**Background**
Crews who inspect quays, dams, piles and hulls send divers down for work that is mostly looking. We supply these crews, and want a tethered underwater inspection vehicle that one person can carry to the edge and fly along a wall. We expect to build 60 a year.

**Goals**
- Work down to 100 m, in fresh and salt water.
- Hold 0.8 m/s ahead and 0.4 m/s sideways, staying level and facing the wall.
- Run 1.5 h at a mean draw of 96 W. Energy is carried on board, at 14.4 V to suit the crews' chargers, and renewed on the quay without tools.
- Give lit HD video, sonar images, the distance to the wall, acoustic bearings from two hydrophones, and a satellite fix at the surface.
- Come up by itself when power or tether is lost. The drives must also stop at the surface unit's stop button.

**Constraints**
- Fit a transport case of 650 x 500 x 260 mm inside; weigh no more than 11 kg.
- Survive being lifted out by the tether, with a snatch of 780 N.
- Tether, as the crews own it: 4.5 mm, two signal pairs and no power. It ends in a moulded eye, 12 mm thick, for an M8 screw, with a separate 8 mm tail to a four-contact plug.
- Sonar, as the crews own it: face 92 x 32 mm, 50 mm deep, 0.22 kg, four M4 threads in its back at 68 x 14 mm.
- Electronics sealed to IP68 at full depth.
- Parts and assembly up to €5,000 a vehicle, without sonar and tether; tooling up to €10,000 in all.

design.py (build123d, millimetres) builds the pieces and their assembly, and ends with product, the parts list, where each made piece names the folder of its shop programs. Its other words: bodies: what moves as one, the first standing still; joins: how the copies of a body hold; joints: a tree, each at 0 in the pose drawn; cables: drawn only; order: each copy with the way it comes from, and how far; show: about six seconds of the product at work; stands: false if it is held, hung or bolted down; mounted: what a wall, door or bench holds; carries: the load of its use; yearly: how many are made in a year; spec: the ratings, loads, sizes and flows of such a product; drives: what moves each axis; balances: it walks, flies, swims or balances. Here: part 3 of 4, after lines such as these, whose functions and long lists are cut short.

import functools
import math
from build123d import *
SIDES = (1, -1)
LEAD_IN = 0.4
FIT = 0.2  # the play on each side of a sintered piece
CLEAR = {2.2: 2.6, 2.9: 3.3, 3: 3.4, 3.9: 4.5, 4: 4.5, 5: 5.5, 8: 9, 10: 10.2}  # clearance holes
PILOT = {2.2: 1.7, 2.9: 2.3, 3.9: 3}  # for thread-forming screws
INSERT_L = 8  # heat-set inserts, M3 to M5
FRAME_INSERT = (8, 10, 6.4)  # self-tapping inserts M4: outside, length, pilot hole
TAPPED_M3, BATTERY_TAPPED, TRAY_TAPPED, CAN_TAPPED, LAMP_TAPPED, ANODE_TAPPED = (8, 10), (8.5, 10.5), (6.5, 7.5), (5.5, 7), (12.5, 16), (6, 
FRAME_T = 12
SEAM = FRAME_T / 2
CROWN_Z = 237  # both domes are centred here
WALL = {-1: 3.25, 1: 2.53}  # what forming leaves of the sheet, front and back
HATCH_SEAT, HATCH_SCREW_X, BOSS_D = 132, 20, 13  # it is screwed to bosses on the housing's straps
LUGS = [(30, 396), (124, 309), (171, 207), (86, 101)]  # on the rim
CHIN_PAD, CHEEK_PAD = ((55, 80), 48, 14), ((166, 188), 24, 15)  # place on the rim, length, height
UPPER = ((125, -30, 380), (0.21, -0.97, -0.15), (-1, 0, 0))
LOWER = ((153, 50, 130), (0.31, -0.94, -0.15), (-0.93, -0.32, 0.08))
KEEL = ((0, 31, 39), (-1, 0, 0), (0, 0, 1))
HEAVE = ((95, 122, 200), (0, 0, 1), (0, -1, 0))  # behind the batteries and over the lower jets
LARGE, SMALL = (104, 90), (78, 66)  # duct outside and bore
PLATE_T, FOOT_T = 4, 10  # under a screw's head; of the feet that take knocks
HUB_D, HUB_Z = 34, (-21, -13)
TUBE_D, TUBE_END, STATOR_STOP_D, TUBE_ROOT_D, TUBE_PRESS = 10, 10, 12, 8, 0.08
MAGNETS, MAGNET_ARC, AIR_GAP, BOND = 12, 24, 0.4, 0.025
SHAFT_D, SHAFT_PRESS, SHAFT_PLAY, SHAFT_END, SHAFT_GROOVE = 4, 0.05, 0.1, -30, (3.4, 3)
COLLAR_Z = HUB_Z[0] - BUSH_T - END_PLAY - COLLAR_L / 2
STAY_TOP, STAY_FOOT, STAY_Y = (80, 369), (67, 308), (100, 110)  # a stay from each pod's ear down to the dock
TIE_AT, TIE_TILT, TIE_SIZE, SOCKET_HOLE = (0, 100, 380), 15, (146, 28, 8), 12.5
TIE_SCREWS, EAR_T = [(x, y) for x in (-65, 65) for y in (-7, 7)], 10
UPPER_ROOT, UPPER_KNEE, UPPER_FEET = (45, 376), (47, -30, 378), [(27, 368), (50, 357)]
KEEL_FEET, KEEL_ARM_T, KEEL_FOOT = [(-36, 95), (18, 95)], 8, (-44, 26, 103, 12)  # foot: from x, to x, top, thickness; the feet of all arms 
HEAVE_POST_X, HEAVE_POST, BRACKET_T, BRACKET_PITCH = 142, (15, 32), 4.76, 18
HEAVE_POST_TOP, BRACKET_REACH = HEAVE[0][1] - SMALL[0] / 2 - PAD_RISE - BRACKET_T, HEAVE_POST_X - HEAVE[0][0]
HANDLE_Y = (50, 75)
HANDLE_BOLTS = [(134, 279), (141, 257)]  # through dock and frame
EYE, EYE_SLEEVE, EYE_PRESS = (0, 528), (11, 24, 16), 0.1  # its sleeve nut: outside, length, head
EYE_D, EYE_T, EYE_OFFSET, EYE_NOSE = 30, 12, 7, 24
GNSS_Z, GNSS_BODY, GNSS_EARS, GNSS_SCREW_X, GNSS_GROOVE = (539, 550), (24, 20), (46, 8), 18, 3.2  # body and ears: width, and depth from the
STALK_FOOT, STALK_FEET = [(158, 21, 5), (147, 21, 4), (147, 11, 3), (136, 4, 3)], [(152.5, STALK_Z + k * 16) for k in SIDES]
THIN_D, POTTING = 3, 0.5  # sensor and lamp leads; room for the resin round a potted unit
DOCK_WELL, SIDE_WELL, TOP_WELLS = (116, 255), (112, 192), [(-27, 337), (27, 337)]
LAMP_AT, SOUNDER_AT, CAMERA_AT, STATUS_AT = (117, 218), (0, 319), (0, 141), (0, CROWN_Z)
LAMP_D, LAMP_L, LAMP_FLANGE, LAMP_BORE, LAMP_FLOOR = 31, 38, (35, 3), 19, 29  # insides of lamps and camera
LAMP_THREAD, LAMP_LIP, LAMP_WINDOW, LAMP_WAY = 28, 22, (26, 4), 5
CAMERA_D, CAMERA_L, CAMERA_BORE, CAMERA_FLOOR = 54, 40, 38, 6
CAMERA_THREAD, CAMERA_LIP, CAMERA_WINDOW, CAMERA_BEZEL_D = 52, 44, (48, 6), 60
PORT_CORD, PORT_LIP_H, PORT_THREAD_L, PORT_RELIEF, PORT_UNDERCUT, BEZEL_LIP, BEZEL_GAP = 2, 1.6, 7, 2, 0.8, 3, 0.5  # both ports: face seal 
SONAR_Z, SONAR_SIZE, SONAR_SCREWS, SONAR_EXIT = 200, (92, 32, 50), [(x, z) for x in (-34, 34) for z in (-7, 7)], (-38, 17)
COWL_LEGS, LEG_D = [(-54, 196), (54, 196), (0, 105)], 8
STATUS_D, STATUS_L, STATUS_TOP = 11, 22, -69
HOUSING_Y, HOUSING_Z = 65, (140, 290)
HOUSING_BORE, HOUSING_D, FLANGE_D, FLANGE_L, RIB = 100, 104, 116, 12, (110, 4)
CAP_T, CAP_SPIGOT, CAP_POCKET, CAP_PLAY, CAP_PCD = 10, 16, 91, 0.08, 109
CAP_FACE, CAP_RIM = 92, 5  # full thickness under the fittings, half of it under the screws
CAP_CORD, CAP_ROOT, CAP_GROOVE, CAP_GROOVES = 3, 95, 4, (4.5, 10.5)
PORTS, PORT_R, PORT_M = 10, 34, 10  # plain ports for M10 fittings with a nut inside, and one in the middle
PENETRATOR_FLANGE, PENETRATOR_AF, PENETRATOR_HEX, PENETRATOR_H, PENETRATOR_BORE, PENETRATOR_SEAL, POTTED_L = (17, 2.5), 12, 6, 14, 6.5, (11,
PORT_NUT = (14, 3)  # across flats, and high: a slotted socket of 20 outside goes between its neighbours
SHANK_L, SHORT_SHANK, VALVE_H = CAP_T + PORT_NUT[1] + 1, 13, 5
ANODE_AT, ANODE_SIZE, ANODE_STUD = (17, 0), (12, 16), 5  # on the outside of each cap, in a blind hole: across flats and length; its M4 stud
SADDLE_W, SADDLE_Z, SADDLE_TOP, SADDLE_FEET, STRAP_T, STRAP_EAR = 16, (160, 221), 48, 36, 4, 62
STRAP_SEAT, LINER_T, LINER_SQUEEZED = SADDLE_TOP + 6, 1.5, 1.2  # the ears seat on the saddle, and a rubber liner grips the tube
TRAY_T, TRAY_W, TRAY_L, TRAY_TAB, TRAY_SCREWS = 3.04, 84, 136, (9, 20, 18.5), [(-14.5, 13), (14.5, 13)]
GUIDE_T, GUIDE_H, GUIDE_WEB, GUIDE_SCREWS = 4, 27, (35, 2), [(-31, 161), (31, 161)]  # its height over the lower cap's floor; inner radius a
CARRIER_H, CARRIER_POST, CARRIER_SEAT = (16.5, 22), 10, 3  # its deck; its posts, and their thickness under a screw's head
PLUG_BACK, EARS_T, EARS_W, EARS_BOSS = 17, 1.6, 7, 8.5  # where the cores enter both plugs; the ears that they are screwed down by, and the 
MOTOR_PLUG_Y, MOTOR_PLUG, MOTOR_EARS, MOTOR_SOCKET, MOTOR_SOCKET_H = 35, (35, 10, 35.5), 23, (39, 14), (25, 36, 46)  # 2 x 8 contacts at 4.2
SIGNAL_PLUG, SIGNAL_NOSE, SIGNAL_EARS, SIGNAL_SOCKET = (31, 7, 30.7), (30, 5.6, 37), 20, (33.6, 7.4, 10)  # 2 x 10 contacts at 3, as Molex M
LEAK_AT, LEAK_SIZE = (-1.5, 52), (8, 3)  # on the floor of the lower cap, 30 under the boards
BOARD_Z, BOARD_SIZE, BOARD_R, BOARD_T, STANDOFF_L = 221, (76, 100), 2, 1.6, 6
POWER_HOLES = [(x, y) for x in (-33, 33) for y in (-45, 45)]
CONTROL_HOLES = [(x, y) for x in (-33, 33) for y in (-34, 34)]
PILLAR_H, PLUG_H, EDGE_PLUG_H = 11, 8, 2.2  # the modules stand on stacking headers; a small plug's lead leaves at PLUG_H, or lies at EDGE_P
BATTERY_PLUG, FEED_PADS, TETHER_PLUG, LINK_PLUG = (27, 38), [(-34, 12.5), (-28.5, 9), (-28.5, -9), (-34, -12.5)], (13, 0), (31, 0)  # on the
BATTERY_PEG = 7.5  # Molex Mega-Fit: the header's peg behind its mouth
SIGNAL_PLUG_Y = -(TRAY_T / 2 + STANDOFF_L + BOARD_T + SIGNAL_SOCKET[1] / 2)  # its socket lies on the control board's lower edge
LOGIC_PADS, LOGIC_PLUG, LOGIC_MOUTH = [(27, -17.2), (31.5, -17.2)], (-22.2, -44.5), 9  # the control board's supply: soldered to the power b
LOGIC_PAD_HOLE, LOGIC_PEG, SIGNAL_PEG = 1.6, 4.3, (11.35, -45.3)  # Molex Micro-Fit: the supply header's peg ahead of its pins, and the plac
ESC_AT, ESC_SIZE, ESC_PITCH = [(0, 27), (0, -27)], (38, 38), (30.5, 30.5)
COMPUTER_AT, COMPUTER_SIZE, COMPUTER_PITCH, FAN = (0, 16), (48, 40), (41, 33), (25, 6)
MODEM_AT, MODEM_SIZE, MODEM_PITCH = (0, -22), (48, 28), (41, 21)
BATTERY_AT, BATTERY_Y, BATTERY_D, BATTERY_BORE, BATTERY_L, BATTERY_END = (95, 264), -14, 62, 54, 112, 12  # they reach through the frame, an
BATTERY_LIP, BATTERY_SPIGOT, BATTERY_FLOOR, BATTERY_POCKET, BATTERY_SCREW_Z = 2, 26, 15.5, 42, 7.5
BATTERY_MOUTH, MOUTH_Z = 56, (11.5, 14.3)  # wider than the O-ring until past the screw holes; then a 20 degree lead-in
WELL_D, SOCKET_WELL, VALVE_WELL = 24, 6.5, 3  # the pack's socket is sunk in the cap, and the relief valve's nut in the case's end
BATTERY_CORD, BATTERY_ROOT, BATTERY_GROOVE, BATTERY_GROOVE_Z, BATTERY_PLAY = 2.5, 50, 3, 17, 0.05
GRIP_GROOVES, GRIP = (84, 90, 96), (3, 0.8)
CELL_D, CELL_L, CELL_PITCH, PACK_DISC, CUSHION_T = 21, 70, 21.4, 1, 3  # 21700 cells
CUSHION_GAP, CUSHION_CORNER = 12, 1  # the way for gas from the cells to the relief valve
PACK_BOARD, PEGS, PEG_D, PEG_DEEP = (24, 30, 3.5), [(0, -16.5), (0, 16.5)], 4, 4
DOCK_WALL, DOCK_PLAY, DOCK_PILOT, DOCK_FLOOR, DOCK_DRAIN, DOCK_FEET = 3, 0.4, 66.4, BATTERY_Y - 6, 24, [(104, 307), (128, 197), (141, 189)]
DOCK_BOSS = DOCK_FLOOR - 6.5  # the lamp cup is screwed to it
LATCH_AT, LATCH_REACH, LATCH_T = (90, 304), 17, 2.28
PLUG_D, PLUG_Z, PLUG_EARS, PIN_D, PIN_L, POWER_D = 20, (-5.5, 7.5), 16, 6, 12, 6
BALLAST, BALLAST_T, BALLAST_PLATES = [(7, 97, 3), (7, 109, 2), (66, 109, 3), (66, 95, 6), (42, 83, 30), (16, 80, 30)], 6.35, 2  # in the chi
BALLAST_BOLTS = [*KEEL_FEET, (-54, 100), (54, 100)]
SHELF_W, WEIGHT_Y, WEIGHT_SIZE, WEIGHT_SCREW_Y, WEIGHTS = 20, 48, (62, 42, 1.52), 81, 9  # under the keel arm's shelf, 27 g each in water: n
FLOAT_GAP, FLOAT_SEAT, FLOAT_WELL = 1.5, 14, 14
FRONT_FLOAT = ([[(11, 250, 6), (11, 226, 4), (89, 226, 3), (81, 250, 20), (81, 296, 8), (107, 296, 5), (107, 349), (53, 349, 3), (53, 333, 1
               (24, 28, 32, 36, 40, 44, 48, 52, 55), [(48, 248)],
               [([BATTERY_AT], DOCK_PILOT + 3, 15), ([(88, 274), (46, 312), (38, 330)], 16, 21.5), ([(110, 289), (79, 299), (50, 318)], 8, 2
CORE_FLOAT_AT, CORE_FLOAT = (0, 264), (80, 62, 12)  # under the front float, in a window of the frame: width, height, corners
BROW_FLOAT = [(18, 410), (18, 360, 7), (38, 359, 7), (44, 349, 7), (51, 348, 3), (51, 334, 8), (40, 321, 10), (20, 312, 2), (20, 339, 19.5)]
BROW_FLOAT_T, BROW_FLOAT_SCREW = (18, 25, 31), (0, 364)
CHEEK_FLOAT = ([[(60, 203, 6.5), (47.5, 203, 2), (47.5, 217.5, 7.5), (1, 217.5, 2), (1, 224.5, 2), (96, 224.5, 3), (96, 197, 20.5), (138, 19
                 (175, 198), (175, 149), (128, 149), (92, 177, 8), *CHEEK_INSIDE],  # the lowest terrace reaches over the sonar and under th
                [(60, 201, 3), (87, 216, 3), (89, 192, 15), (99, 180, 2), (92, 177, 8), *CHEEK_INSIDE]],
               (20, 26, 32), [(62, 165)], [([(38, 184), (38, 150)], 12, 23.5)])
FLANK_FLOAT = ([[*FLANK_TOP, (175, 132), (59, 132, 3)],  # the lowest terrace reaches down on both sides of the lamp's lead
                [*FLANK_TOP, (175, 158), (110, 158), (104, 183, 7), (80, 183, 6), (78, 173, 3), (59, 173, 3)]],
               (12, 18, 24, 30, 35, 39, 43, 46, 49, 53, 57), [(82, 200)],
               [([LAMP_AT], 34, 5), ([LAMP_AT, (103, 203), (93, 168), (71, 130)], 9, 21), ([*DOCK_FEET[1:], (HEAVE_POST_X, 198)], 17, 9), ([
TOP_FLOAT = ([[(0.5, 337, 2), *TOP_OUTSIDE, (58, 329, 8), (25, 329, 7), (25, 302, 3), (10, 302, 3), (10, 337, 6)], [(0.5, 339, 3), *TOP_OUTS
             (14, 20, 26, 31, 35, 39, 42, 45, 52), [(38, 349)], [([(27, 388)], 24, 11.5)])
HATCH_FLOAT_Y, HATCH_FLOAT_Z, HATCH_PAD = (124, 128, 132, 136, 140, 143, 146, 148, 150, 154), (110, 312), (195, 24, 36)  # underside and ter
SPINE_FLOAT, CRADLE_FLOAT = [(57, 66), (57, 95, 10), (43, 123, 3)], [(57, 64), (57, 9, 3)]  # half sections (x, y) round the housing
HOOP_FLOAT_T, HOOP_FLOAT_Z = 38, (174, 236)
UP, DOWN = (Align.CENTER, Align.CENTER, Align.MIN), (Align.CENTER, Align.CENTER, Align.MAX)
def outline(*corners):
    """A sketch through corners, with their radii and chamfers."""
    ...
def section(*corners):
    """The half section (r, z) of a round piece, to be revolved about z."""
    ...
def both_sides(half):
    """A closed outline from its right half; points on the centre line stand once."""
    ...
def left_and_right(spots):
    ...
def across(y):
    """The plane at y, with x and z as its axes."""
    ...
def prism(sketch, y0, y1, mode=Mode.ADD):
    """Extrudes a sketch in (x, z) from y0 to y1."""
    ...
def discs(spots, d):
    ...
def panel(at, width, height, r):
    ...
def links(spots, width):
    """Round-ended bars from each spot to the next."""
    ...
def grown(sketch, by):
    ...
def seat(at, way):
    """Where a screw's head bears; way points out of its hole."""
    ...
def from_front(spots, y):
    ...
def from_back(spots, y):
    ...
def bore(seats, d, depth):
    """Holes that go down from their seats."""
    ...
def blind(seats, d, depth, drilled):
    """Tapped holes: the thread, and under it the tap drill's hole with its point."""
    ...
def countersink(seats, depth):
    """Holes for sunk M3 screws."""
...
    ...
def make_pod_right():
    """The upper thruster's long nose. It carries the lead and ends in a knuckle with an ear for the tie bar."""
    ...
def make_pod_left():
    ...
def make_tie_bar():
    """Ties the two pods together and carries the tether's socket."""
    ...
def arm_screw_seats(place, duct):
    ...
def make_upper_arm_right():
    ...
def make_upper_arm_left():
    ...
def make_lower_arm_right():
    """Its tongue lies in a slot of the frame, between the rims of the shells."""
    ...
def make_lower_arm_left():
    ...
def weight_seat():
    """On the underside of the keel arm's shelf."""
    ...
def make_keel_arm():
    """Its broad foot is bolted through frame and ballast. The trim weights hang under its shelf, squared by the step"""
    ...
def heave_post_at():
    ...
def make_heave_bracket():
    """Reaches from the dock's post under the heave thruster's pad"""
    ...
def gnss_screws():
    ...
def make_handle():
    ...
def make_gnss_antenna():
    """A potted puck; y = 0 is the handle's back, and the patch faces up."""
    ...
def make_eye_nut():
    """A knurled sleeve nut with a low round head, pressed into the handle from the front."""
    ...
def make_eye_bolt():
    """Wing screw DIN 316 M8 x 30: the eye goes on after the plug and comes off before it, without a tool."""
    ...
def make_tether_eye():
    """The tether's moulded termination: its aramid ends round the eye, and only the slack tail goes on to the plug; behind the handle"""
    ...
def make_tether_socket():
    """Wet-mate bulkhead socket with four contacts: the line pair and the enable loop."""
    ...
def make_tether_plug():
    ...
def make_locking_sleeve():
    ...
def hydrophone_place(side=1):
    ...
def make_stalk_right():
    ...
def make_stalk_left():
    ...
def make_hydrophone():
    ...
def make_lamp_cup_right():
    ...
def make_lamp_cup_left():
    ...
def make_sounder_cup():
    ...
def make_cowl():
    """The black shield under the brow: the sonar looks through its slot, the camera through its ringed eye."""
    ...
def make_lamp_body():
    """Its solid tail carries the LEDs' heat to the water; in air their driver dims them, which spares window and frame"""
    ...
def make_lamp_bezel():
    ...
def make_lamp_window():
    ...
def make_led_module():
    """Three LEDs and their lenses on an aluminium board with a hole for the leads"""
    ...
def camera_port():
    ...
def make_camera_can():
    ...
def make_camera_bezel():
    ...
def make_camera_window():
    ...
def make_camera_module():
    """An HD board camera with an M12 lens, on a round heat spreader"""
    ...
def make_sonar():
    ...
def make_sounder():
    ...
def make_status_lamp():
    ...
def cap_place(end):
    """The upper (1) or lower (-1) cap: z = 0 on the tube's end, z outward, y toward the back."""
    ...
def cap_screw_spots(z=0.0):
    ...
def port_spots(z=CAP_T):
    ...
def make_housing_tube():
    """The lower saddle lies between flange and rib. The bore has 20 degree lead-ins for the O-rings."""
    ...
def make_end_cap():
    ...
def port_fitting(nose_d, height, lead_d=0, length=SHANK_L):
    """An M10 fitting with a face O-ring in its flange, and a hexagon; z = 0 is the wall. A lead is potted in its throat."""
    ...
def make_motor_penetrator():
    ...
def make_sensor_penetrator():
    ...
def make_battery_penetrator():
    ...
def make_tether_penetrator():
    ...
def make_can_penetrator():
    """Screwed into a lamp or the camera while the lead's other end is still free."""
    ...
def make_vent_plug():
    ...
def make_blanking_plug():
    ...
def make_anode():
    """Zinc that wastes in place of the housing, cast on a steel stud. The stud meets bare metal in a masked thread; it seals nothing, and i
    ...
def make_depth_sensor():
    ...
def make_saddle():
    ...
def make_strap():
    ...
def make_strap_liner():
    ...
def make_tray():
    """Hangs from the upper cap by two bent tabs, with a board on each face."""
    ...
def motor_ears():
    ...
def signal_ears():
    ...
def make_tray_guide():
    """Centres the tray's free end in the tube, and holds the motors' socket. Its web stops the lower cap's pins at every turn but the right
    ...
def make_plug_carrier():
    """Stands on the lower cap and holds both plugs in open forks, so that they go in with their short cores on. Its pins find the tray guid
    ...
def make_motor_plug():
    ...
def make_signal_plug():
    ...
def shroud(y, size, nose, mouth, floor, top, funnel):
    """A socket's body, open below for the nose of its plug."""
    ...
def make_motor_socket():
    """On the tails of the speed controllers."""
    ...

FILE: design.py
@functools.cache
def make_signal_socket():
    edge = BOARD_Z - BOARD_SIZE[1] / 2 - HOUSING_Z[0]
    return shroud(SIGNAL_PLUG_Y, SIGNAL_SOCKET, SIGNAL_NOSE, edge, SIGNAL_NOSE[2] + 0.5, edge + SIGNAL_SOCKET[2], LEAD_IN)


def board_place(side):
    """The control board faces the front (-1), the power board the back (1); their y is the vehicle's z."""
    return Plane((0, HOUSING_Y + side * (TRAY_T / 2 + STANDOFF_L), BOARD_Z), x_dir=(-side, 0, 0), z_dir=(0, side, 0)).location


def pillars(at, pitch):
    return [(at[0] + u * pitch[0] / 2, at[1] + v * pitch[1] / 2) for u in SIDES for v in SIDES]


ESC_HOLES = [hole for at in ESC_AT for hole in pillars(at, ESC_PITCH)]
MODULE_HOLES = pillars(COMPUTER_AT, COMPUTER_PITCH) + pillars(MODEM_AT, MODEM_PITCH)


def bare_board(holes, pegs, wires=()):
    with BuildPart() as board:
        extrude(panel((0, 0), *BOARD_SIZE, BOARD_R), amount=BOARD_T)
        for spots, d in ((holes, 3.2), (pegs, THIN_D), (wires, LOGIC_PAD_HOLE)):
            if spots:
                bore([Pos(x, y, BOARD_T) for x, y in spots], d, BOARD_T)
    return board.part


@functools.cache
def make_power_board():
    return bare_board(POWER_HOLES + ESC_HOLES, FEED_PADS + left_and_right([(BATTERY_PLUG[0], BATTERY_PLUG[1] - BATTERY_PEG)]), LOGIC_PADS)


@functools.cache
def make_control_board():
    return bare_board(CONTROL_HOLES + MODULE_HOLES, [(LOGIC_PLUG[0] - LOGIC_PEG, LOGIC_PLUG[1]), *left_and_right([SIGNAL_PEG])])


def module(size, pitch, chips):
    """A bought board on four tapped pillars; chips are (x, y, length, width, height)."""
    with BuildPart() as board:
        extrude(discs(pillars((0, 0), pitch), 5), amount=PILLAR_H)
        extrude(panel((0, 0), *size, 2).moved(Pos(0, 0, PILLAR_H)), amount=BOARD_T)
        for x, y, *chip in chips:
            with Locations((x, y, PILLAR_H + BOARD_T)):
                Box(*chip, align=UP)
        bore([seat((x, y, 0), (0, 0, -1)) for x, y in pillars((0, 0), pitch)], 3, 6)
    return board.part


@functools.cache
def make_speed_controller():
    return module(ESC_SIZE, ESC_PITCH, [(0, y, 24, 2, 5) for y in (-8, -4, 0, 4, 8)] + [(0, 0, 25, 22, 2)])


@functools.cache
def make_computer():
    """The fan on its heat sink stirs the housing's air, which gives the heat up to the wetted wall."""
    with BuildPart() as computer:
        add(module(COMPUTER_SIZE, COMPUTER_PITCH, [(-5, y, 22, 2, 6) for y in (-8, -4, 0, 4, 8)] + [(-5, 0, 23, 22, 2), (15, 0, 10, 14, 1.5)]))
        with BuildSketch(Plane.XY.offset(PILLAR_H + BOARD_T + 6)), Locations((-5, 0)):
            RectangleRounded(FAN[0], FAN[0], 2)
            Circle(FAN[0] / 2 - 1, mode=Mode.SUBTRACT)
            Circle(FAN[0] / 4)
            with PolarLocations(FAN[0] * 0.36, 7):
                Rectangle(FAN[0] / 4, 1)
        extrude(amount=FAN[1])
    return computer.part


@functools.cache
def make_modem():
    return module(MODEM_SIZE, MODEM_PITCH, [(-8, 0, 14, 14, 1.6), (10, 0, 12, 12, 6)])


# ------------------------------------------------------------------ batteries, floats and trim
def battery_screw_seats(r=BATTERY_D / 2 - 0.3):
    return [Rot(0, 0, 120 * k) * seat((r, 0, BATTERY_SCREW_Z), (1, 0, 0)) for k in range(3)]


@functools.cache
def make_battery_case():
    outer, inner, mouth, floor, hole = BATTERY_D / 2, BATTERY_BORE / 2, BATTERY_MOUTH / 2, BATTERY_L - BATTERY_END, CLEAR[PORT_M] / 2
    grips = [corner for z in GRIP_GROOVES for corner in ((outer, z), (outer - GRIP[1], z), (outer - GRIP[1], z + GRIP[0]), (outer, z + GRIP[0]))]
    with BuildPart() as case:
        revolve(section((inner, MOUTH_Z[1]), (mouth, MOUTH_Z[0]), (mouth, BATTERY_LIP, -LEAD_IN), (outer, BATTERY_LIP), *grips, (outer, BATTERY_L, -1.5), (hole, BATTERY_L),
                        (hole, floor + VALVE_WELL), (WELL_D / 2, floor + VALVE_WELL), (WELL_D / 2, floor), (inner, floor)), Axis.Z)
        countersink(battery_screw_seats(), outer - mouth + 0.5)
    return case.part


def cap_thread_seats():
    return battery_screw_seats(BATTERY_MOUTH / 2 - BATTERY_PLAY)


@functools.cache
def make_battery_cap():
    spigot, root, half, z = BATTERY_BORE / 2 - BATTERY_PLAY, BATTERY_ROOT / 2, BATTERY_GROOVE / 2, BATTERY_GROOVE_Z
    hole, well, neck, step = CLEAR[PORT_M] / 2, WELL_D / 2, BATTERY_MOUTH / 2 - BATTERY_PLAY, MOUTH_Z[0] - 0.2
    with BuildPart() as cap:
        revolve(section((well, 0), (BATTERY_D / 2, 0, -0.8), (BATTERY_D / 2, BATTERY_LIP), (neck, BATTERY_LIP), (neck, step), (spigot, step), (spigot, z - half), (root, z - half), (root, z + half), (spigot, z + half),
                        (spigot, BATTERY_SPIGOT, -0.6), (BATTERY_POCKET / 2, BATTERY_SPIGOT), (BATTERY_POCKET / 2, BATTERY_FLOOR), (hole, BATTERY_FLOOR), (hole, SOCKET_WELL), (well, SOCKET_WELL)), Axis.Z)
        blind(cap_thread_seats(), 3, *BATTERY_TAPPED)
        bore([Pos(x, y, BATTERY_FLOOR) for x, y in PEGS], PEG_D, PEG_DEEP)
    return cap.part


@functools.cache
def make_cell_pack():
    """Four cells in series between two holders, over their protection board."""
    with BuildPart() as pack:
        with Locations((0, 0, 0), (0, 0, PACK_DISC + CELL_L)):
            Cylinder(BATTERY_BORE / 2 - 0.3, PACK_DISC, align=UP)
        with Locations((0, 0, PACK_DISC)), GridLocations(CELL_PITCH, CELL_PITCH, 2, 2):
            Cylinder(CELL_D / 2, CELL_L, align=UP)
        Box(*PACK_BOARD, align=DOWN)
        with Locations(*PEGS):  # they key it in the cap
            Cylinder(PEG_D / 2 - 0.1, BATTERY_SPIGOT - BATTERY_FLOOR + PEG_DEEP - 1, align=DOWN)
    return pack.part


@functools.cache
def make_cushion():
    """Squeezed by a third between the cells and the case's end; an open ring, so that it does not seal the cells off from the relief valve."""
    with BuildPart() as cushion:
        with BuildSketch() as sketch:
            Circle(BATTERY_BORE / 2 - 0.3)
            Circle(WELL_D / 2, mode=Mode.SUBTRACT)
            Rectangle(BATTERY_BORE, CUSHION_GAP, align=(Align.MIN, Align.CENTER), mode=Mode.SUBTRACT)
            fillet(sketch.vertices(), CUSHION_CORNER)
        extrude(amount=CUSHION_T)
    return cushion.part


@functools.cache
def make_relief_valve():
    """Lets gas out of a pack at 0.7 bar; it is bled by hand before the case is opened, and takes the vacuum test's adapter."""
    return port_fitting(11, VALVE_H, length=SHORT_SHANK)


@functools.cache
def make_battery_socket():
    """The live half, on the pack: its ring contacts lie deep in a rubber bore, and mate at any turn."""
    with BuildPart() as socket:
        add(port_fitting(11, PENETRATOR_HEX, length=SHORT_SHANK))
        bore([Pos(0, 0, PENETRATOR_HEX)], PIN_D, PIN_L + 0.5)
    return socket.part


@functools.cache
def make_battery_plug():
    """The pin in a dock's floor, dead behind its diode while the pack is out. z = 0 is the floor's front; its lead leaves along y."""
    (back, front), pin, tip = PLUG_Z, PIN_D / 2 - 0.05, DOCK_FLOOR - BATTERY_Y - PIN_L
    with BuildPart() as plug:
        revolve(section((0, tip), (pin, tip, -0.8), (pin, back), (PLUG_D / 2, back, -LEAD_IN), (PLUG_D / 2, front, 2), (0, front)), Axis.Z)
        extrude(links([(k * PLUG_EARS, 0) for k in SIDES], 8), amount=PLATE_T)
        with Locations(seat((0, 6, front / 2), (0, 1, 0))):
            Cone(3.6, 3.3, 12, align=UP)
        bore([Pos(k * PLUG_EARS, 0, PLATE_T) for k in SIDES], CLEAR[2.9], PLATE_T)
    return plug.part


@functools.cache
def make_dock_right():
    """Its cup is a pilot in the frame and guides a battery. It carries the handle's foot, the latch, the pod's stay and the heave thruster."""
    inner, top, post = BATTERY_D + 2 * DOCK_PLAY, BATTERY_Y + BATTERY_L, heave_post_at()
    drain = Vector(BATTERY_AT) + (Vector(LAMP_AT) - Vector(BATTERY_AT)).normalized() * (BATTERY_D / 2 - 4 + DOCK_DRAIN / 2)
    with BuildPart() as dock:
        prism(links([DOCK_FEET[0], LATCH_AT], 12), SEAM, SEAM + PLATE_T)
        prism(links([HANDLE_BOLTS[1], post, DOCK_FEET[2], DOCK_FEET[1]], 14), SEAM, SEAM + PLATE_T)
        prism(discs([BATTERY_AT], inner + 2 * DOCK_WALL), SEAM, HANDLE_Y[0])
        prism(grown(outline(BATTERY_AT, *HANDLE_BOLTS[::-1]), 8), SEAM, HANDLE_Y[0])
        prism(links([LATCH_AT, BATTERY_AT], 14), SEAM, top)
        prism(grown(outline(LATCH_AT, STAY_FOOT, BATTERY_AT), 7), SEAM, HANDLE_Y[0])
        prism(links([STAY_FOOT, LATCH_AT], 14), SEAM, top - PLATE_T)
        prism(discs([STAY_FOOT], 13), SEAM, STAY_Y[0])
        prism(discs([BATTERY_AT], DOCK_PILOT), DOCK_FLOOR, SEAM)
        prism(discs([DOCK_WELL], 10), DOCK_BOSS, DOCK_FLOOR)
        prism(panel(post, *HEAVE_POST, 6), SEAM, HEAVE_POST_TOP)
        prism(links([HANDLE_BOLTS[1], post], 14), SEAM, HANDLE_Y[0] - 8)
        bore(from_back([BATTERY_AT], top), inner, BATTERY_L)
        prism(discs([(drain.X, drain.Y)], DOCK_DRAIN) + discs([LAMP_AT], LAMP_FLANGE[0] + 4), DOCK_FLOOR, -SEAM + FIT, Mode.SUBTRACT)
        prism(discs([BATTERY_AT], PLUG_D + 2 * FIT), DOCK_FLOOR, BATTERY_Y, Mode.SUBTRACT)
        prism(discs(plug_screws(), PILOT[2.9]) + discs([DOCK_WELL], PILOT[3.9]), DOCK_BOSS, BATTERY_Y, Mode.SUBTRACT)
        with Locations(*from_back([BATTERY_AT], HANDLE_Y[0] - 1)):
            Cone(inner / 2, inner / 2 + 1, 1, align=UP, mode=Mode.SUBTRACT)
        bore(from_back(HANDLE_BOLTS, HANDLE_Y[0]), CLEAR[5], HANDLE_Y[0])
        bore(from_back(DOCK_FEET, SEAM + PLATE_T), CLEAR[4], PLATE_T)
        bore(dock_insert_seats(), 5, INSERT_L + 2)
    return dock.part


def make_dock_left():
    return mirrored(make_dock_right())


def dock_insert_seats(side=1):
    spots = [(LATCH_AT, BATTERY_Y + BATTERY_L), (STAY_FOOT, STAY_Y[0]), *((spot, HEAVE_POST_TOP) for spot in post_screws())]
    return [seat((side * x, y, z), (0, 1, 0)) for (x, z), y in spots]

def post_screws():
    x, z = heave_post_at()
    return [(x, z + k * BRACKET_PITCH / 2) for k in SIDES]


@functools.cache
def make_latch():
    """Swings over the battery's end, and is clamped by a thumb screw."""
    with BuildPart() as latch:
        extrude(links([(0, 0), (LATCH_REACH, 0)], 14), amount=LATCH_T)
        bore([Pos(0, 0, LATCH_T)], CLEAR[4], LATCH_T)
    return latch.part


def ballast_holes():
    return [Pos(x, z, BALLAST_T) for x, z in BALLAST_BOLTS]


@functools.cache
def make_ballast():
    """Keeps the weight under the buoyancy. Its y is the vehicle's z."""
    with BuildPart() as plate:
        extrude(outline(*both_sides(BALLAST)), amount=BALLAST_T, dir=(0, 0, 1))
        bore(ballast_holes(), CLEAR[5], BALLAST_T)
    return plate.part


@functools.cache
def make_trim_weight():
    with BuildPart() as weight:
        extrude(panel((0, WEIGHT_SCREW_Y - WEIGHT_Y - WEIGHT_SIZE[1] / 2), *WEIGHT_SIZE[:2], 4), amount=WEIGHT_SIZE[2])
        bore([Pos(0, 0, WEIGHT_SIZE[2])], CLEAR[5], WEIGHT_SIZE[2])
    return weight.part


def terraces(side, plans, levels):
    """The outline of each terrace: its plan, less what the shell cuts off at that height."""
    steps = []
    for k, level in enumerate(levels):
        with BuildSketch() as step:
            add(plans[min(k, len(plans) - 1)])
            add(skin_contour(side, level, WALL[side] + FLOAT_GAP), mode=Mode.INTERSECT)
        steps.append(step.sketch)
    return steps


def float_block(side, plans, levels, screws, channels, posts=(), base=0):
    """Its underside lies on the frame, or base over it."""
    with BuildPart() as block:
        for step, low, high in zip(terraces(side, plans, levels), (base, *levels), levels):
            prism(step, side * (SEAM + low), side * (SEAM + high))
        for way, width, depth in channels:
            prism(links(way, width), side * SEAM, side * (SEAM + base + depth), Mode.SUBTRACT)
        if screws:
            prism(discs(screws, CLEAR[3.9]), side * SEAM, side * (SEAM + FLOAT_SEAT), Mode.SUBTRACT)
            prism(discs(screws, FLOAT_WELL), side * (SEAM + FLOAT_SEAT), side * (SEAM + levels[-1]), Mode.SUBTRACT)
        if posts:
            prism(discs(posts, FLOAT_WELL), side * SEAM, side * (SEAM + levels[-1]), Mode.SUBTRACT)
    return block.part


def front_float_plan():
    halves, levels, screws, channels = FRONT_FLOAT
    return [outline(*both_sides(half)) for half in halves], levels, left_and_right(screws), [*channels, *(([(-x, z) for x, z in way], *size) for way, *size in channels[:-1])]


def make_front_float():
    return float_block(-1, *front_float_plan())


@functools.cache
def make_core_float():
    width, height, r = CORE_FLOAT
    with BuildPart() as core:
        extrude(panel((0, 0), width - 1, height - 1, r), amount=FRAME_T)
    return core.part


def brow_float_plan():
    return [outline(*both_sides(BROW_FLOAT))], BROW_FLOAT_T, [BROW_FLOAT_SCREW], [], TOP_WELLS


def make_brow_float():
    return float_block(-1, *brow_float_plan())


def side_float_plan(given, posts=()):
    return [outline(*corners) for corners in given[0]], *given[1:], posts


@functools.cache
def make_cheek_float_right():
    return float_block(-1, *side_float_plan(CHEEK_FLOAT, [SIDE_WELL]))


def make_cheek_float_left():
    return mirrored(make_cheek_float_right())


@functools.cache
def make_flank_float_right():
    return float_block(1, *side_float_plan(FLANK_FLOAT))


def make_flank_float_left():
    return mirrored(make_flank_float_right())


@functools.cache
def make_top_float_right():
    return float_block(1, *side_float_plan(TOP_FLOAT))


def make_top_float_left():
    return mirrored(make_top_float_right())


def hatch_float_plan():
    """It fills the hump behind the housing, and sets the buoyancy over the weight. The straps' bosses enter its underside."""
    base, *levels = (y - SEAM for y in HATCH_FLOAT_Y)
    plan = panel((0, sum(HATCH_FLOAT_Z) / 2), HOUSING_D, HATCH_FLOAT_Z[1] - HATCH_FLOAT_Z[0], 6)
    return [plan], levels, [], [([spot], 22, HATCH_SEAT - HATCH_FLOAT_Y[0] + 1) for spot in hatch_screws()], [*hatch_screws(), (0, CROWN_Z)], base


def make_hatch_float():
    return float_block(1, *hatch_float_plan())


def hoop_float(half):
    """Bonded to the housing above each of its clamps."""
    with BuildPart() as block:
        with BuildSketch():
            add(outline(*both_sides(half)))
            add(discs([(0, HOUSING_Y)], HOUSING_D + 2 * BOND), mode=Mode.SUBTRACT)
        extrude(amount=HOOP_FLOAT_T, dir=(0, 0, 1))
    return block.part


@functools.cache
def make_spine_float():
    return hoop_float(SPINE_FLOAT)


@functools.cache
def make_cradle_float():
    return hoop_float(CRADLE_FLOAT)


def float_screws(*floats):
    return left_and_right([spot for _, _, screws, _ in floats for spot in screws])


FLOAT_SCREWS = {-1: [*float_screws(FRONT_FLOAT, CHEEK_FLOAT), BROW_FLOAT_SCREW], 1: float_screws(FLANK_FLOAT, TOP_FLOAT)}


# ------------------------------------------------------------------ standard parts
def keyed(profile, across_flats, top, depth):
    with BuildPart() as screw:
        revolve(profile, Axis.Z)
        with BuildSketch(Plane.XY.offset(top)):
            RegularPolygon(across_flats / 2, 6, major_radius=False)
        extrude(amount=-depth, mode=Mode.SUBTRACT)
    return screw.part


def shank(d, length):
    return (0, -length), (d / 2, -length, -0.12 * d)


@functools.cache
def cap_screw(d, length):
    """ISO 4762"""
    head = {3: 5.5, 4: 7, 5: 8.5}[d]
    return keyed(section(*shank(d, length), (d / 2, 0), (head / 2, 0), (head / 2, d, -0.1 * d), (0, d)), {3: 2.5, 4: 3, 5: 4}[d], d, 0.55 * d)


@functools.cache
def button_screw(d, length):
    """ISO 7380"""
    head, high = {3: 5.7, 4: 7.6, 8: 14}[d], 0.55 * d
    return keyed(section(*shank(d, length), (d / 2, 0), (head / 2, 0), (head / 2, 0.15 * high), (0.43 * head, 0.5 * high), (0.25 * head, high), (0, high)), {3: 2, 4: 2.5, 8: 5}[d], high, 0.33 * d)


@functools.cache
def sunk_screw(d, length):
    """ISO 10642"""
    return keyed(section(*shank(d, length), (d / 2, -0.62 * d), (1.12 * d, 0), (0, 0)), 2, 0, 0.4 * d)


@functools.cache
def tapping_screw(d, length):
    head, high = 1.9 * d, 0.83 * d
    with BuildPart() as screw:
        revolve(section((0, -length), (0.1 * d, -length), (d / 2, 0.8 * d - length), (d / 2, 0), (head / 2, 0), (head / 2, high, 0.45 * high), (0, high)), Axis.Z)
        with Locations((0, 0, high)), PolarLocations(0, 2, angular_range=180):
            Box(d, 0.22 * d, 0.5 * high, align=DOWN, mode=Mode.SUBTRACT)
    return screw.part


@functools.cache
def make_set_screw():
    """ISO 4026 M3 x 3"""
    return keyed(section(*shank(3, 3), (1.5, 0), (0, 0)), 1.5, 0, 1.2)


@functools.cache
def ring(inner, outer, z0, z1):
    """Washers and inserts."""
    with BuildPart() as part:
        revolve(section((inner / 2, z0), (outer / 2, z0), (outer / 2, z1), (inner / 2, z1)), Axis.Z)
    return part.part


@functools.cache
def nut(d, across_flats, high, collar=0.0):
    with BuildPart() as part:
        with BuildSketch():
            RegularPolygon(across_flats / 2, 6, major_radius=False)
        extrude(amount=high)
        if collar:
            Cylinder(0.46 * across_flats, high + collar, align=UP)
        bore([Pos(0, 0, high + collar)], d, high + collar)
    return part.part


@functools.cache
def o_ring(inner, cord):
    with BuildPart() as seal:
        Torus((inner + cord) / 2, cord / 2)
    return seal.part


@functools.cache
def make_standoff():
    with BuildPart() as standoff:
        with BuildSketch():
            RegularPolygon(2.75, 6, major_radius=False)
        extrude(amount=STANDOFF_L)
        Cylinder(1.5, 6, align=DOWN)
        bore([Pos(0, 0, STANDOFF_L)], 3, 4.5)
    return standoff.part


@functools.cache
def thumb_screw(d, length, high):
    """DIN 653"""
    with BuildPart() as screw:
        revolve(section(*shank(d, length), (d / 2, 0), (2 * d, 0, -0.4), (2 * d, high, -0.4), (0, high)), Axis.Z)
        with PolarLocations(2 * d, 24):
            Box(0.7, 0.7, 3 * high, rotation=(0, 0, 45), mode=Mode.SUBTRACT)
    return screw.part


# ------------------------------------------------------------------ where every copy sits
def on_front(spot, y=-SEAM):
    """Standing on a face that looks forward; its y is the vehicle's z."""
    return across(y).location * Pos(*spot)


def on_back(spot, y=SEAM):
    return Plane((spot[0], y, spot[1]), x_dir=(1, 0, 0), z_dir=(0, 1, 0)).location


def each(places, spots):
    return [place * spot for place in places for spot in spots]


FLIP, HERE = Rot(180, 0, 0), [Pos()]
THRUSTERS = {"upper right": (UPPER, 1), "upper left": (UPPER, -1), "lower right": (LOWER, 1), "lower left": (LOWER, -1), "keel": (KEEL, -1), "heave right": (HEAVE, 1), "heave left": (HEAVE, -1)}
UNITS = [unit(given, 1 if given is KEEL else side) for given, side in THRUSTERS.values()]
SIZES = [LARGE if given is UPPER else SMALL for given, _ in THRUSTERS.values()]
DUCTS = [place * Rot(0, 0, 45 * (side - 1)) for place, (_, side) in zip(UNITS, THRUSTERS.values())]
ARMS = 5  # the first five stand on arms, the others on brackets
LAMPS = [on_front(spot) for spot in left_and_right([LAMP_AT])]
CAMERA = [on_front(CAMERA_AT)]
BATTERIES = [on_back(spot, BATTERY_Y) for spot in left_and_right([BATTERY_AT])]
CAPS = [cap_place(end) for end in SIDES]
PORT_SEATS = each(CAPS, port_spots())
SPARE_PORT = PORTS + PORTS // 2
TRAY, CAP_FLOOR = (Pos(0, HOUSING_Y, z) for z in HOUSING_Z[::-1])
POWER, CONTROL = board_place(1), board_place(-1)
SOCKET = tie_frame() * Pos(0, 0, TIE_SIZE[2])
CAN_PORTS = [*each(LAMPS, [FLIP]), *each(CAMERA, [camera_port()])]
PORT_USE = {"Tether": (0,), "Battery": (2, 8), "Motor": (1, 9, 10, 11, 12, 18, 19), "Sensor": (3, 4, 5, 6, 7, 13, 14, 16, 17)}
CAP_FITTINGS = [*PORT_SEATS, *each(CAPS, [Pos(0, 0, CAP_T)])]
PACK_FITTINGS = [*each(BATTERIES, [Pos(0, 0, SOCKET_WELL) * FLIP]), *each(BATTERIES, [Pos(0, 0, BATTERY_L)])]
FITTINGS = CAP_FITTINGS + PACK_FITTINGS + CAN_PORTS
LATCH_TURN = math.degrees(math.atan2(LATCH_AT[1] - BATTERY_AT[1], BATTERY_AT[0] - LATCH_AT[0]))
WASHER_T = {4: 1, 5: 1, 8: 1.6}
FLOAT_SEATS = [*from_front(FLOAT_SCREWS[-1], -SEAM - FLOAT_SEAT), *from_back(FLOAT_SCREWS[1], SEAM + FLOAT_SEAT)]
FOOT, BACK_FOOT, BALLAST_FRONT = -SEAM - PLATE_T, SEAM + PLATE_T, -SEAM - BALLAST_PLATES * BALLAST_T
BALLAST_SEATS = [*from_back(KEEL_FEET, SEAM + KEEL_FOOT[3]), *from_back(BALLAST_BOLTS[2:], SEAM)]

PLACES = {
    **dict.fromkeys(["Frame", "Front shell", "Back shell", "Hatch", "Handle", "Cowl", "Sounder cup", "Keel arm", "Front float", "Brow float", "Hatch float"], HERE),
    **{f"{name} {side}": HERE for name in ("Upper arm", "Lower arm", "Stalk", "Lamp cup", "Dock", "Chin pad", "Cheek pad", "Cheek float", "Flank float", "Top float") for side in ("right", "left")},
    "Shell lug": [rim_frame(lug) for lug in left_and_right(LUGS)],
    "Frame insert": [*from_front(frame_inserts()[0], -SEAM), *from_back(frame_inserts()[1], SEAM)],
    "Shell screw": [*shell_screw_seats(1), *shell_screw_seats(-1)],
    "Hatch insert": from_back(hatch_screws(), HATCH_SEAT), "Hatch screw": from_back(hatch_screws(), HATCH_SEAT + PLATE_T),
    "Rim screw": [place for pad in (CHIN_PAD, CHEEK_PAD) for side in SIDES for place in pad_screw_seats(pad, side)],
    # thrusters
    "Large duct": DUCTS[:2], "Small duct": DUCTS[2:], "Large motor base": UNITS[:2], "Small motor base": UNITS[2:],
    "Large propeller right": UNITS[:1], "Large propeller left": UNITS[1:2], "Small propeller right": [UNITS[k] for k in (2, 4, 5)], "Small propeller left": [UNITS[k] for k in (3, 6)],
    **dict.fromkeys(["Bearing tube", "Stator", "Rotor ring", "Rotor base", "Shaft", "Tail cone"], UNITS),
    "Pod right": UNITS[:1], "Pod left": UNITS[1:2], "Nose cone": UNITS[2:],
    "Pad insert": [place * Rot(0, 0, turn) * spot for place, duct in zip(DUCTS, SIZES) for turn in (0, 90) for spot in pad_seats(duct)],
    "Bush": each(UNITS, [Pos(0, 0, TUBE_END), Pos(0, 0, HUB_Z[0]) * FLIP]),
    "Magnet": each(UNITS, PolarLocations(0, MAGNETS).local_locations),
    "Collar": each(UNITS, [Pos(0, 0, COLLAR_Z) * Rot(0, 0, 180)]),
    "Set screw": each(UNITS, [seat((-SHAFT_GROOVE[0] / 2 - 3, 0, COLLAR_Z), (-1, 0, 0))]),
    "Propeller screw": each(UNITS, prop_screw_seats()),
    "Nose screw": each(UNITS, nose_screw_seats()),
    "Strut screw": [place * spot for place, duct in zip(UNITS, SIZES) for spot in strut_screw_seats(duct)],
    "Pad screw": [spot for place, duct in zip(UNITS[:ARMS], SIZES) for spot in arm_screw_seats(place, duct)], "Heave screw": each(UNITS[ARMS:], pad_seats(SMALL, BRACKET_T)),
    "Arm screw": from_front(left_and_right(UPPER_FEET) + left_and_right(lower_feet()), -SEAM - FOOT_T),
    "Stay screw": from_back(left_and_right([STAY_FOOT]), STAY_Y[0] + PLATE_T),
    "Heave bracket": [on_back((side * HEAVE[0][0], heave_post_at()[1]), HEAVE_POST_TOP) * Rot(0, 0, 90 - 90 * side) for side in SIDES],
    "Bracket screw": from_back(left_and_right(post_screws()), HEAVE_POST_TOP + BRACKET_T),
    "Tie bar": [tie_frame()],
    "Tie insert": [tie_frame() * Pos(x, y) for x, y in TIE_SCREWS],
    "Tie screw": [SOCKET * Pos(x, y) for x, y in TIE_SCREWS],
    # handle, tether and stalks
    "Handle bolt": from_back(left_and_right(HANDLE_BOLTS), HANDLE_Y[1] + WASHER_T[5]),
    "Handle washer": [*from_back(left_and_right(HANDLE_BOLTS), HANDLE_Y[1]), *from_front(left_and_right(HANDLE_BOLTS), -SEAM)],
    "Handle nut": from_front(left_and_right(HANDLE_BOLTS), -SEAM - WASHER_T[5]),
    "Tether eye": [on_front(EYE, HANDLE_Y[1] + EYE_T)],
    "Eye nut": [on_front(EYE, HANDLE_Y[0])],
    "Eye washer": [on_back(EYE, HANDLE_Y[1] + EYE_T)],
    "Eye bolt": [on_back(EYE, HANDLE_Y[1] + EYE_T + WASHER_T[8])],
    "Antenna": [Pos(0, HANDLE_Y[1], 0)], "Antenna screw": from_back(gnss_screws(), HANDLE_Y[1] - GNSS_EARS[1] + PLATE_T),
    **dict.fromkeys(["Tether socket", "Tether plug", "Locking sleeve"], [SOCKET]),
    "Socket nut": [tie_frame() * FLIP],
    "Hydrophone": [hydrophone_place(side) for side in SIDES],
    "Stalk screw": from_front(left_and_right(STALK_FEET), -SEAM - FOOT_T),
    # the face
    "Lamp body": LAMPS, "Lamp screw": from_back(lamp_screw_spots(), SEAM), "LED module": each(LAMPS, [Pos(0, 0, LAMP_FLOOR)]),
    **dict.fromkeys(["Lamp window", "Lamp bezel"], each(LAMPS, [Pos(0, 0, LAMP_L)])),
    "Lamp seal": each(LAMPS, [Pos(0, 0, LAMP_L - PORT_LIP_H / 2)]),
    "Camera can": CAMERA, "Camera module": each(CAMERA, [Pos(0, 0, CAMERA_FLOOR)]),
    **dict.fromkeys(["Camera window", "Camera bezel"], each(CAMERA, [Pos(0, 0, CAMERA_L)])),
    "Camera seal": each(CAMERA, [Pos(0, 0, CAMERA_L - PORT_LIP_H / 2)]),
    "Camera screw": from_back(camera_screws(), SEAM),
    "Sonar": [on_front((0, SONAR_Z))], "Sonar screw": from_back(sonar_screws(), SEAM),
    "Sounder": [on_front(SOUNDER_AT)],
    "Cup screw": from_front([*left_and_right([SIDE_WELL]), *TOP_WELLS], FOOT), "Well screw": from_front(left_and_right([DOCK_WELL]), DOCK_BOSS - PLATE_T),
    "Cowl screw": from_back(COWL_LEGS, SEAM),
    "Status lamp": [on_front(STATUS_AT, STATUS_TOP)],
    # pressure housing
    "Housing tube": [Pos(0, HOUSING_Y, HOUSING_Z[0])], "End cap": CAPS,
    "Cap seal": each(CAPS, [Pos(0, 0, -z) for z in CAP_GROOVES]),
    "Cap screw": each(CAPS, cap_screw_spots(CAP_RIM)), "Anode": each(CAPS, [Pos(*ANODE_AT, CAP_T)]),
    **{f"{use} penetrator": [PORT_SEATS[k] for k in ports] for use, ports in PORT_USE.items()}, "Can penetrator": CAN_PORTS,
    "Vent plug": CAP_FITTINGS[-2:-1], "Depth sensor": CAP_FITTINGS[-1:], "Blanking plug": [PORT_SEATS[SPARE_PORT]], "Battery socket": PACK_FITTINGS[:2], "Relief valve": PACK_FITTINGS[2:],
    "Port seal": each(FITTINGS, [Pos(0, 0, 0.4 * PENETRATOR_SEAL[1])]),
    "Port nut": [*each(CAP_FITTINGS, [Pos(0, 0, -CAP_T) * FLIP]), *each(PACK_FITTINGS, [Pos(0, 0, VALVE_WELL - BATTERY_END) * FLIP])],
    "Leak probe": [Pos(*LEAK_AT, HOUSING_Z[0])],
    **dict.fromkeys(["Saddle", "Strap"], [Pos(0, 0, z) for z in SADDLE_Z]),
    "Strap liner": [Pos(0, HOUSING_Y, z) for z in SADDLE_Z],
    "Saddle screw": from_back(saddle_screws(), BACK_FOOT),
    "Saddle insert": from_back([(side * STRAP_EAR, z) for z in SADDLE_Z for side in SIDES], SADDLE_TOP),
    "Strap screw": from_back([(side * STRAP_EAR, z) for z in SADDLE_Z for side in SIDES], STRAP_SEAT),
    "Tray": [TRAY], "Tray screw": [TRAY * Pos(x, y, -TRAY_T) * FLIP for x, y in TRAY_SCREWS],
    "Guide screw": from_back(GUIDE_SCREWS, HOUSING_Y + TRAY_T / 2 + PLATE_T),
    **dict.fromkeys(["Tray guide", "Motor socket", "Signal socket", "Plug carrier", "Motor plug", "Signal plug"], [CAP_FLOOR]),
    "Carrier screw": [CAP_FLOOR * Pos(x, y, CARRIER_SEAT) for x, y in TRAY_SCREWS],
    "Ear screw": [CAP_FLOOR * Pos(x, y, z + EARS_T) for ears, z in ((motor_ears(), MOTOR_SOCKET_H[1]), (motor_ears() + signal_ears(), CARRIER_H[1])) for x, y in ears],
    "Power board": [POWER], "Control board": [CONTROL],
    "Standoff": [board * Pos(x, y, -STANDOFF_L) for board, holes in ((POWER, POWER_HOLES), (CONTROL, CONTROL_HOLES)) for x, y in holes],
    "Board screw": [board * Pos(x, y, BOARD_T) for board, holes in ((POWER, POWER_HOLES), (CONTROL, CONTROL_HOLES)) for x, y in holes],
    "Speed controller": [POWER * Pos(*at, BOARD_T) for at in ESC_AT], "Computer": [CONTROL * Pos(*COMPUTER_AT, BOARD_T)], "Modem": [CONTROL * Pos(*MODEM_AT, BOARD_T)],
    "Module screw": [board * Pos(x, y) * FLIP for board, holes in ((POWER, ESC_HOLES), (CONTROL, MODULE_HOLES)) for x, y in holes],
    # batteries, floats and trim
    "Battery case": BATTERIES, "Battery cap": BATTERIES,
    "Battery seal": each(BATTERIES, [Pos(0, 0, BATTERY_GROOVE_Z)]),
    "Battery screw": each(BATTERIES, battery_screw_seats()),
    "Cell pack": each(BATTERIES, [Pos(0, 0, BATTERY_SPIGOT)]),
    "Cushion": each(BATTERIES, [Pos(0, 0, BATTERY_L - BATTERY_END - CUSHION_T)]),
    "Battery plug": [on_front((side * BATTERY_AT[0], BATTERY_AT[1]), DOCK_FLOOR) * Rot(0, 0, side * 45) for side in SIDES],
    "Plug screw": from_front([spot for side in SIDES for spot in plug_screws(side)], DOCK_FLOOR - PLATE_T),
    "Dock screw": from_back(left_and_right(DOCK_FEET), BACK_FOOT),
    "Dock insert": [place for side in SIDES for place in dock_insert_seats(side)],
    "Latch": [on_back((side * LATCH_AT[0], LATCH_AT[1]), BATTERY_Y + BATTERY_L) * Rot(0, 0, 90 - side * (90 - LATCH_TURN)) for side in SIDES],
    "Thumb screw": from_back(left_and_right([LATCH_AT]), BATTERY_Y + BATTERY_L + LATCH_T),
    **dict.fromkeys(["Spine float", "Cradle float"], [Pos(0, 0, z) for z in HOOP_FLOAT_Z]), "Core float": [on_back(CORE_FLOAT_AT, -SEAM)],
    "Float washer": FLOAT_SEATS, "Float screw": each(FLOAT_SEATS, [Pos(0, 0, WASHER_T[4])]),
    "Ballast": [on_front((0, 0), -SEAM - k * BALLAST_T) for k in range(BALLAST_PLATES)], "Ballast nut": from_front(BALLAST_BOLTS, BALLAST_FRONT), "Ballast washer": BALLAST_SEATS,
    "Keel bolt": each(BALLAST_SEATS[:2], [Pos(0, 0, WASHER_T[5])]), "Ballast bolt": each(BALLAST_SEATS[2:], [Pos(0, 0, WASHER_T[5])]),
    "Shelf insert": [weight_seat()], "Trim weight": [weight_seat() * Pos(0, 0, k * WEIGHT_SIZE[2]) for k in range(WEIGHTS)],
    "Weight screw": [weight_seat() * Pos(0, 0, WEIGHTS * WEIGHT_SIZE[2])],
}

if __name__ == "__main__":
    assembly = Compound(children=[
        Pos() * make_frame(),  # Frame-1
        *[place * ring(4, FRAME_INSERT[0], -FRAME_INSERT[1], 0) for place in PLACES["Frame insert"]],  # Frame insert
        Pos() * make_front_shell(),  # Front shell-1
        Pos() * make_back_shell(),  # Back shell-1
        Pos() * make_hatch(),  # Hatch-1
        *[place * ring(4, 5, -INSERT_L, 0) for place in PLACES["Hatch insert"]],  # Hatch insert
        *[place * cap_screw(4, 12) for place in PLACES["Hatch screw"]],  # Hatch screw
        *[place * make_shell_lug() for place in PLACES["Shell lug"]],  # Shell lug
        *[place * tapping_screw(2.9, 9.5) for place in PLACES["Shell screw"]],  # Shell screw
        Pos() * make_chin_pad_right(),  # Chin pad right-1
        Pos() * make_chin_pad_left(),  # Chin pad left-1
        Pos() * make_cheek_pad_right(),  # Cheek pad right-1
        Pos() * make_cheek_pad_left(),  # Cheek pad left-1
        *[place * tapping_screw(2.9, 9.5) for place in PLACES["Rim screw"]],  # Rim screw
        *[place * make_large_duct() for place in PLACES["Large duct"]],  # Large duct
        *[place * make_small_duct() for place in PLACES["Small duct"]],  # Small duct
        *[place * ring(3, 4, -INSERT_L, 0) for place in PLACES["Pad insert"]],  # Pad insert
        *[place * make_large_motor_base() for place in PLACES["Large motor base"]],  # Large motor base
        *[place * make_small_motor_base() for place in PLACES["Small motor base"]],  # Small motor base
        *[place * make_bearing_tube() for place in PLACES["Bearing tube"]],  # Bearing tube
        *[place * make_bush() for place in PLACES["Bush"]],  # Bush
        *[place * make_stator() for place in PLACES["Stator"]],  # Stator
        *[place * make_magnet() for place in PLACES["Magnet"]],  # Magnet
        *[place * make_rotor_ring() for place in PLACES["Rotor ring"]],  # Rotor ring
        *[place * make_rotor_base() for place in PLACES["Rotor base"]],  # Rotor base
        *[place * make_shaft() for place in PLACES["Shaft"]],  # Shaft
        *[place * make_collar() for place in PLACES["Collar"]],  # Collar
        *[place * make_set_screw() for place in PLACES["Set screw"]],  # Set screw
        *[place * make_large_propeller_right() for place in PLACES["Large propeller right"]],  # Large propeller right
        *[place * make_large_propeller_left() for place in PLACES["Large propeller left"]],  # Large propeller left
        *[place * make_small_propeller_right() for place in PLACES["Small propeller right"]],  # Small propeller right
        *[place * make_small_propeller_left() for place in PLACES["Small propeller left"]],  # Small propeller left
        *[place * make_tail_cone() for place in PLACES["Tail cone"]],  # Tail cone
        *[place * cap_screw(3, 10) for place in PLACES["Propeller screw"]],  # Propeller screw
        *[place * make_nose_cone() for place in PLACES["Nose cone"]],  # Nose cone
        *[place * make_pod_right() for place in PLACES["Pod right"]],  # Pod right
        *[place * make_pod_left() for place in PLACES["Pod left"]],  # Pod left
        *[place * tapping_screw(2.2, 9.5) for place in PLACES["Nose screw"]],  # Nose screw
        *[place * tapping_screw(2.2, 9.5) for place in PLACES["Strut screw"]],  # Strut screw
        Pos() * make_upper_arm_right(),  # Upper arm right-1
        Pos() * make_upper_arm_left(),  # Upper arm left-1
        Pos() * make_lower_arm_right(),  # Lower arm right-1
        Pos() * make_lower_arm_left(),  # Lower arm left-1
        Pos() * make_keel_arm(),  # Keel arm-1
        *[place * make_heave_bracket() for place in PLACES["Heave bracket"]],  # Heave bracket
        *[place * cap_screw(3, 10) for place in PLACES["Pad screw"]],  # Pad screw
        *[place * sunk_screw(3, 10) for place in PLACES["Heave screw"]],  # Heave screw
        *[place * cap_screw(4, 20) for place in PLACES["Arm screw"]],  # Arm screw
        *[place * cap_screw(5, 45) for place in PLACES["Keel bolt"]],  # Keel bolt
        *[place * ring(5.3, 10, 0, WASHER_T[5]) for place in PLACES["Ballast washer"]],  # Ballast washer
        *[place * cap_screw(4, 12) for place in PLACES["Stay screw"]],  # Stay screw
        *[place * cap_screw(4, 12) for place in PLACES["Bracket screw"]],  # Bracket screw
        *[place * make_tie_bar() for place in PLACES["Tie bar"]],  # Tie bar
        *[place * ring(4, 5, -INSERT_L, 0) for place in PLACES["Tie insert"]],  # Tie insert
        *[place * button_screw(4, 16) for place in PLACES["Tie screw"]],  # Tie screw
        Pos() * make_handle(),  # Handle-1
        *[place * cap_screw(5, 90) for place in PLACES["Handle bolt"]],  # Handle bolt
        *[place * ring(5.3, 10, 0, WASHER_T[5]) for place in PLACES["Handle washer"]],  # Handle washer
        *[place * nut(5, 8, 4.7, 1.5) for place in PLACES["Handle nut"]],  # Handle nut
        *[place * make_tether_eye() for place in PLACES["Tether eye"]],  # Tether eye
        *[place * make_eye_bolt() for place in PLACES["Eye bolt"]],  # Eye bolt
        *[place * ring(8.4, 16, 0, WASHER_T[8]) for place in PLACES["Eye washer"]],  # Eye washer
        *[place * make_eye_nut() for place in PLACES["Eye nut"]],  # Eye nut

        *[place * make_tether_socket() for place in PLACES["Tether socket"]],  # Tether socket
        *[place * nut(12, 18, 6) for place in PLACES["Socket nut"]],  # Socket nut
        *[place * make_tether_plug() for place in PLACES["Tether plug"]],  # Tether plug
        *[place * make_locking_sleeve() for place in PLACES["Locking sleeve"]],  # Locking sleeve
        Pos() * make_stalk_right(),  # Stalk right-1
        Pos() * make_stalk_left(),  # Stalk left-1
        *[place * make_hydrophone() for place in PLACES["Hydrophone"]],  # Hydrophone
        *[place * cap_screw(4, 20) for place in PLACES["Stalk screw"]],  # Stalk screw
        Pos() * make_lamp_cup_right(),  # Lamp cup right-1
        Pos() * make_lamp_cup_left(),  # Lamp cup left-1
        Pos() * make_sounder_cup(),  # Sounder cup-1
        *[place * tapping_screw(3.9, 16) for place in PLACES["Cup screw"]],  # Cup screw
        *[place * tapping_screw(3.9, 16) for place in PLACES["Well screw"]],  # Well screw
        *[place * make_lamp_body() for place in PLACES["Lamp body"]],  # Lamp body
        *[place * cap_screw(3, 16) for place in PLACES["Lamp screw"]],  # Lamp screw
        *[place * make_led_module() for place in PLACES["LED module"]],  # LED module
        *[place * o_ring(LAMP_LIP, PORT_CORD) for place in PLACES["Lamp seal"]],  # Lamp seal
        *[place * make_lamp_window() for place in PLACES["Lamp window"]],  # Lamp window
        *[place * make_lamp_bezel() for place in PLACES["Lamp bezel"]],  # Lamp bezel
        *[place * make_sounder() for place in PLACES["Sounder"]],  # Sounder
        *[place * make_camera_can() for place in PLACES["Camera can"]],  # Camera can
        *[place * make_camera_module() for place in PLACES["Camera module"]],  # Camera module
        *[place * o_ring(CAMERA_LIP, PORT_CORD) for place in PLACES["Camera seal"]],  # Camera seal
        *[place * make_camera_window() for place in PLACES["Camera window"]],  # Camera window
        *[place * make_camera_bezel() for place in PLACES["Camera bezel"]],  # Camera bezel
        *[place * cap_screw(3, 16) for place in PLACES["Camera screw"]],  # Camera screw
        *[place * make_sonar() for place in PLACES["Sonar"]],  # Sonar
        *[place * button_screw(4, 20) for place in PLACES["Sonar screw"]],  # Sonar screw
        Pos() * make_cowl(),  # Cowl-1
        *[place * tapping_screw(2.9, 19) for place in PLACES["Cowl screw"]],  # Cowl screw
        *[place * make_status_lamp() for place in PLACES["Status lamp"]],  # Status lamp
        *[place * make_gnss_antenna() for place in PLACES["Antenna"]],  # Antenna
        *[place * tapping_screw(2.9, 13) for place in PLACES["Antenna screw"]],  # Antenna screw
        *[place * make_housing_tube() for place in PLACES["Housing tube"]],  # Housing tube
        *[place * make_end_cap() for place in PLACES["End cap"]],  # End cap
        *[place * o_ring(CAP_ROOT, CAP_CORD) for place in PLACES["Cap seal"]],  # Cap seal
        *[place * cap_screw(3, 12) for place in PLACES["Cap screw"]],  # Cap screw
        *[place * make_motor_penetrator() for place in PLACES["Motor penetrator"]],  # Motor penetrator
        *[place * make_sensor_penetrator() for place in PLACES["Sensor penetrator"]],  # Sensor penetrator
        *[place * make_battery_penetrator() for place in PLACES["Battery penetrator"]],  # Battery penetrator
        *[place * make_tether_penetrator() for place in PLACES["Tether penetrator"]],  # Tether penetrator
        *[place * make_can_penetrator() for place in PLACES["Can penetrator"]],  # Can penetrator
        *[place * make_vent_plug() for place in PLACES["Vent plug"]],  # Vent plug
        *[place * make_blanking_plug() for place in PLACES["Blanking plug"]],  # Blanking plug
        *[place * make_anode() for place in PLACES["Anode"]],  # Anode
        *[place * make_depth_sensor() for place in PLACES["Depth sensor"]],  # Depth sensor
        *[place * o_ring(*PENETRATOR_SEAL) for place in PLACES["Port seal"]],  # Port seal
        *[place * nut(PORT_M, *PORT_NUT) for place in PLACES["Port nut"]],  # Port nut
        *[place * ring(0, LEAK_SIZE[0], 0, LEAK_SIZE[1]) for place in PLACES["Leak probe"]],  # Leak probe
        *[place * make_saddle() for place in PLACES["Saddle"]],  # Saddle
        *[place * ring(4, 5, -INSERT_L, 0) for place in PLACES["Saddle insert"]],  # Saddle insert
        *[place * cap_screw(4, 14) for place in PLACES["Saddle screw"]],  # Saddle screw
        *[place * make_strap() for place in PLACES["Strap"]],  # Strap
        *[place * make_strap_liner() for place in PLACES["Strap liner"]],  # Strap liner
        *[place * cap_screw(4, 14) for place in PLACES["Strap screw"]],  # Strap screw
        *[place * make_tray() for place in PLACES["Tray"]],  # Tray
        *[place * button_screw(3, 8) for place in PLACES["Tray screw"]],  # Tray screw
        *[place * make_tray_guide() for place in PLACES["Tray guide"]],  # Tray guide
        *[place * button_screw(3, 8) for place in PLACES["Guide screw"]],  # Guide screw
        *[place * make_motor_socket() for place in PLACES["Motor socket"]],  # Motor socket
        *[place * make_signal_socket() for place in PLACES["Signal socket"]],  # Signal socket
        *[place * make_plug_carrier() for place in PLACES["Plug carrier"]],  # Plug carrier
        *[place * button_screw(3, 8) for place in PLACES["Carrier screw"]],  # Carrier screw
        *[place * make_motor_plug() for place in PLACES["Motor plug"]],  # Motor plug
        *[place * make_signal_plug() for place in PLACES["Signal plug"]],  # Signal plug
        *[place * tapping_screw(2.9, 9.5) for place in PLACES["Ear screw"]],  # Ear screw
        *[place * make_standoff() for place in PLACES["Standoff"]],  # Standoff
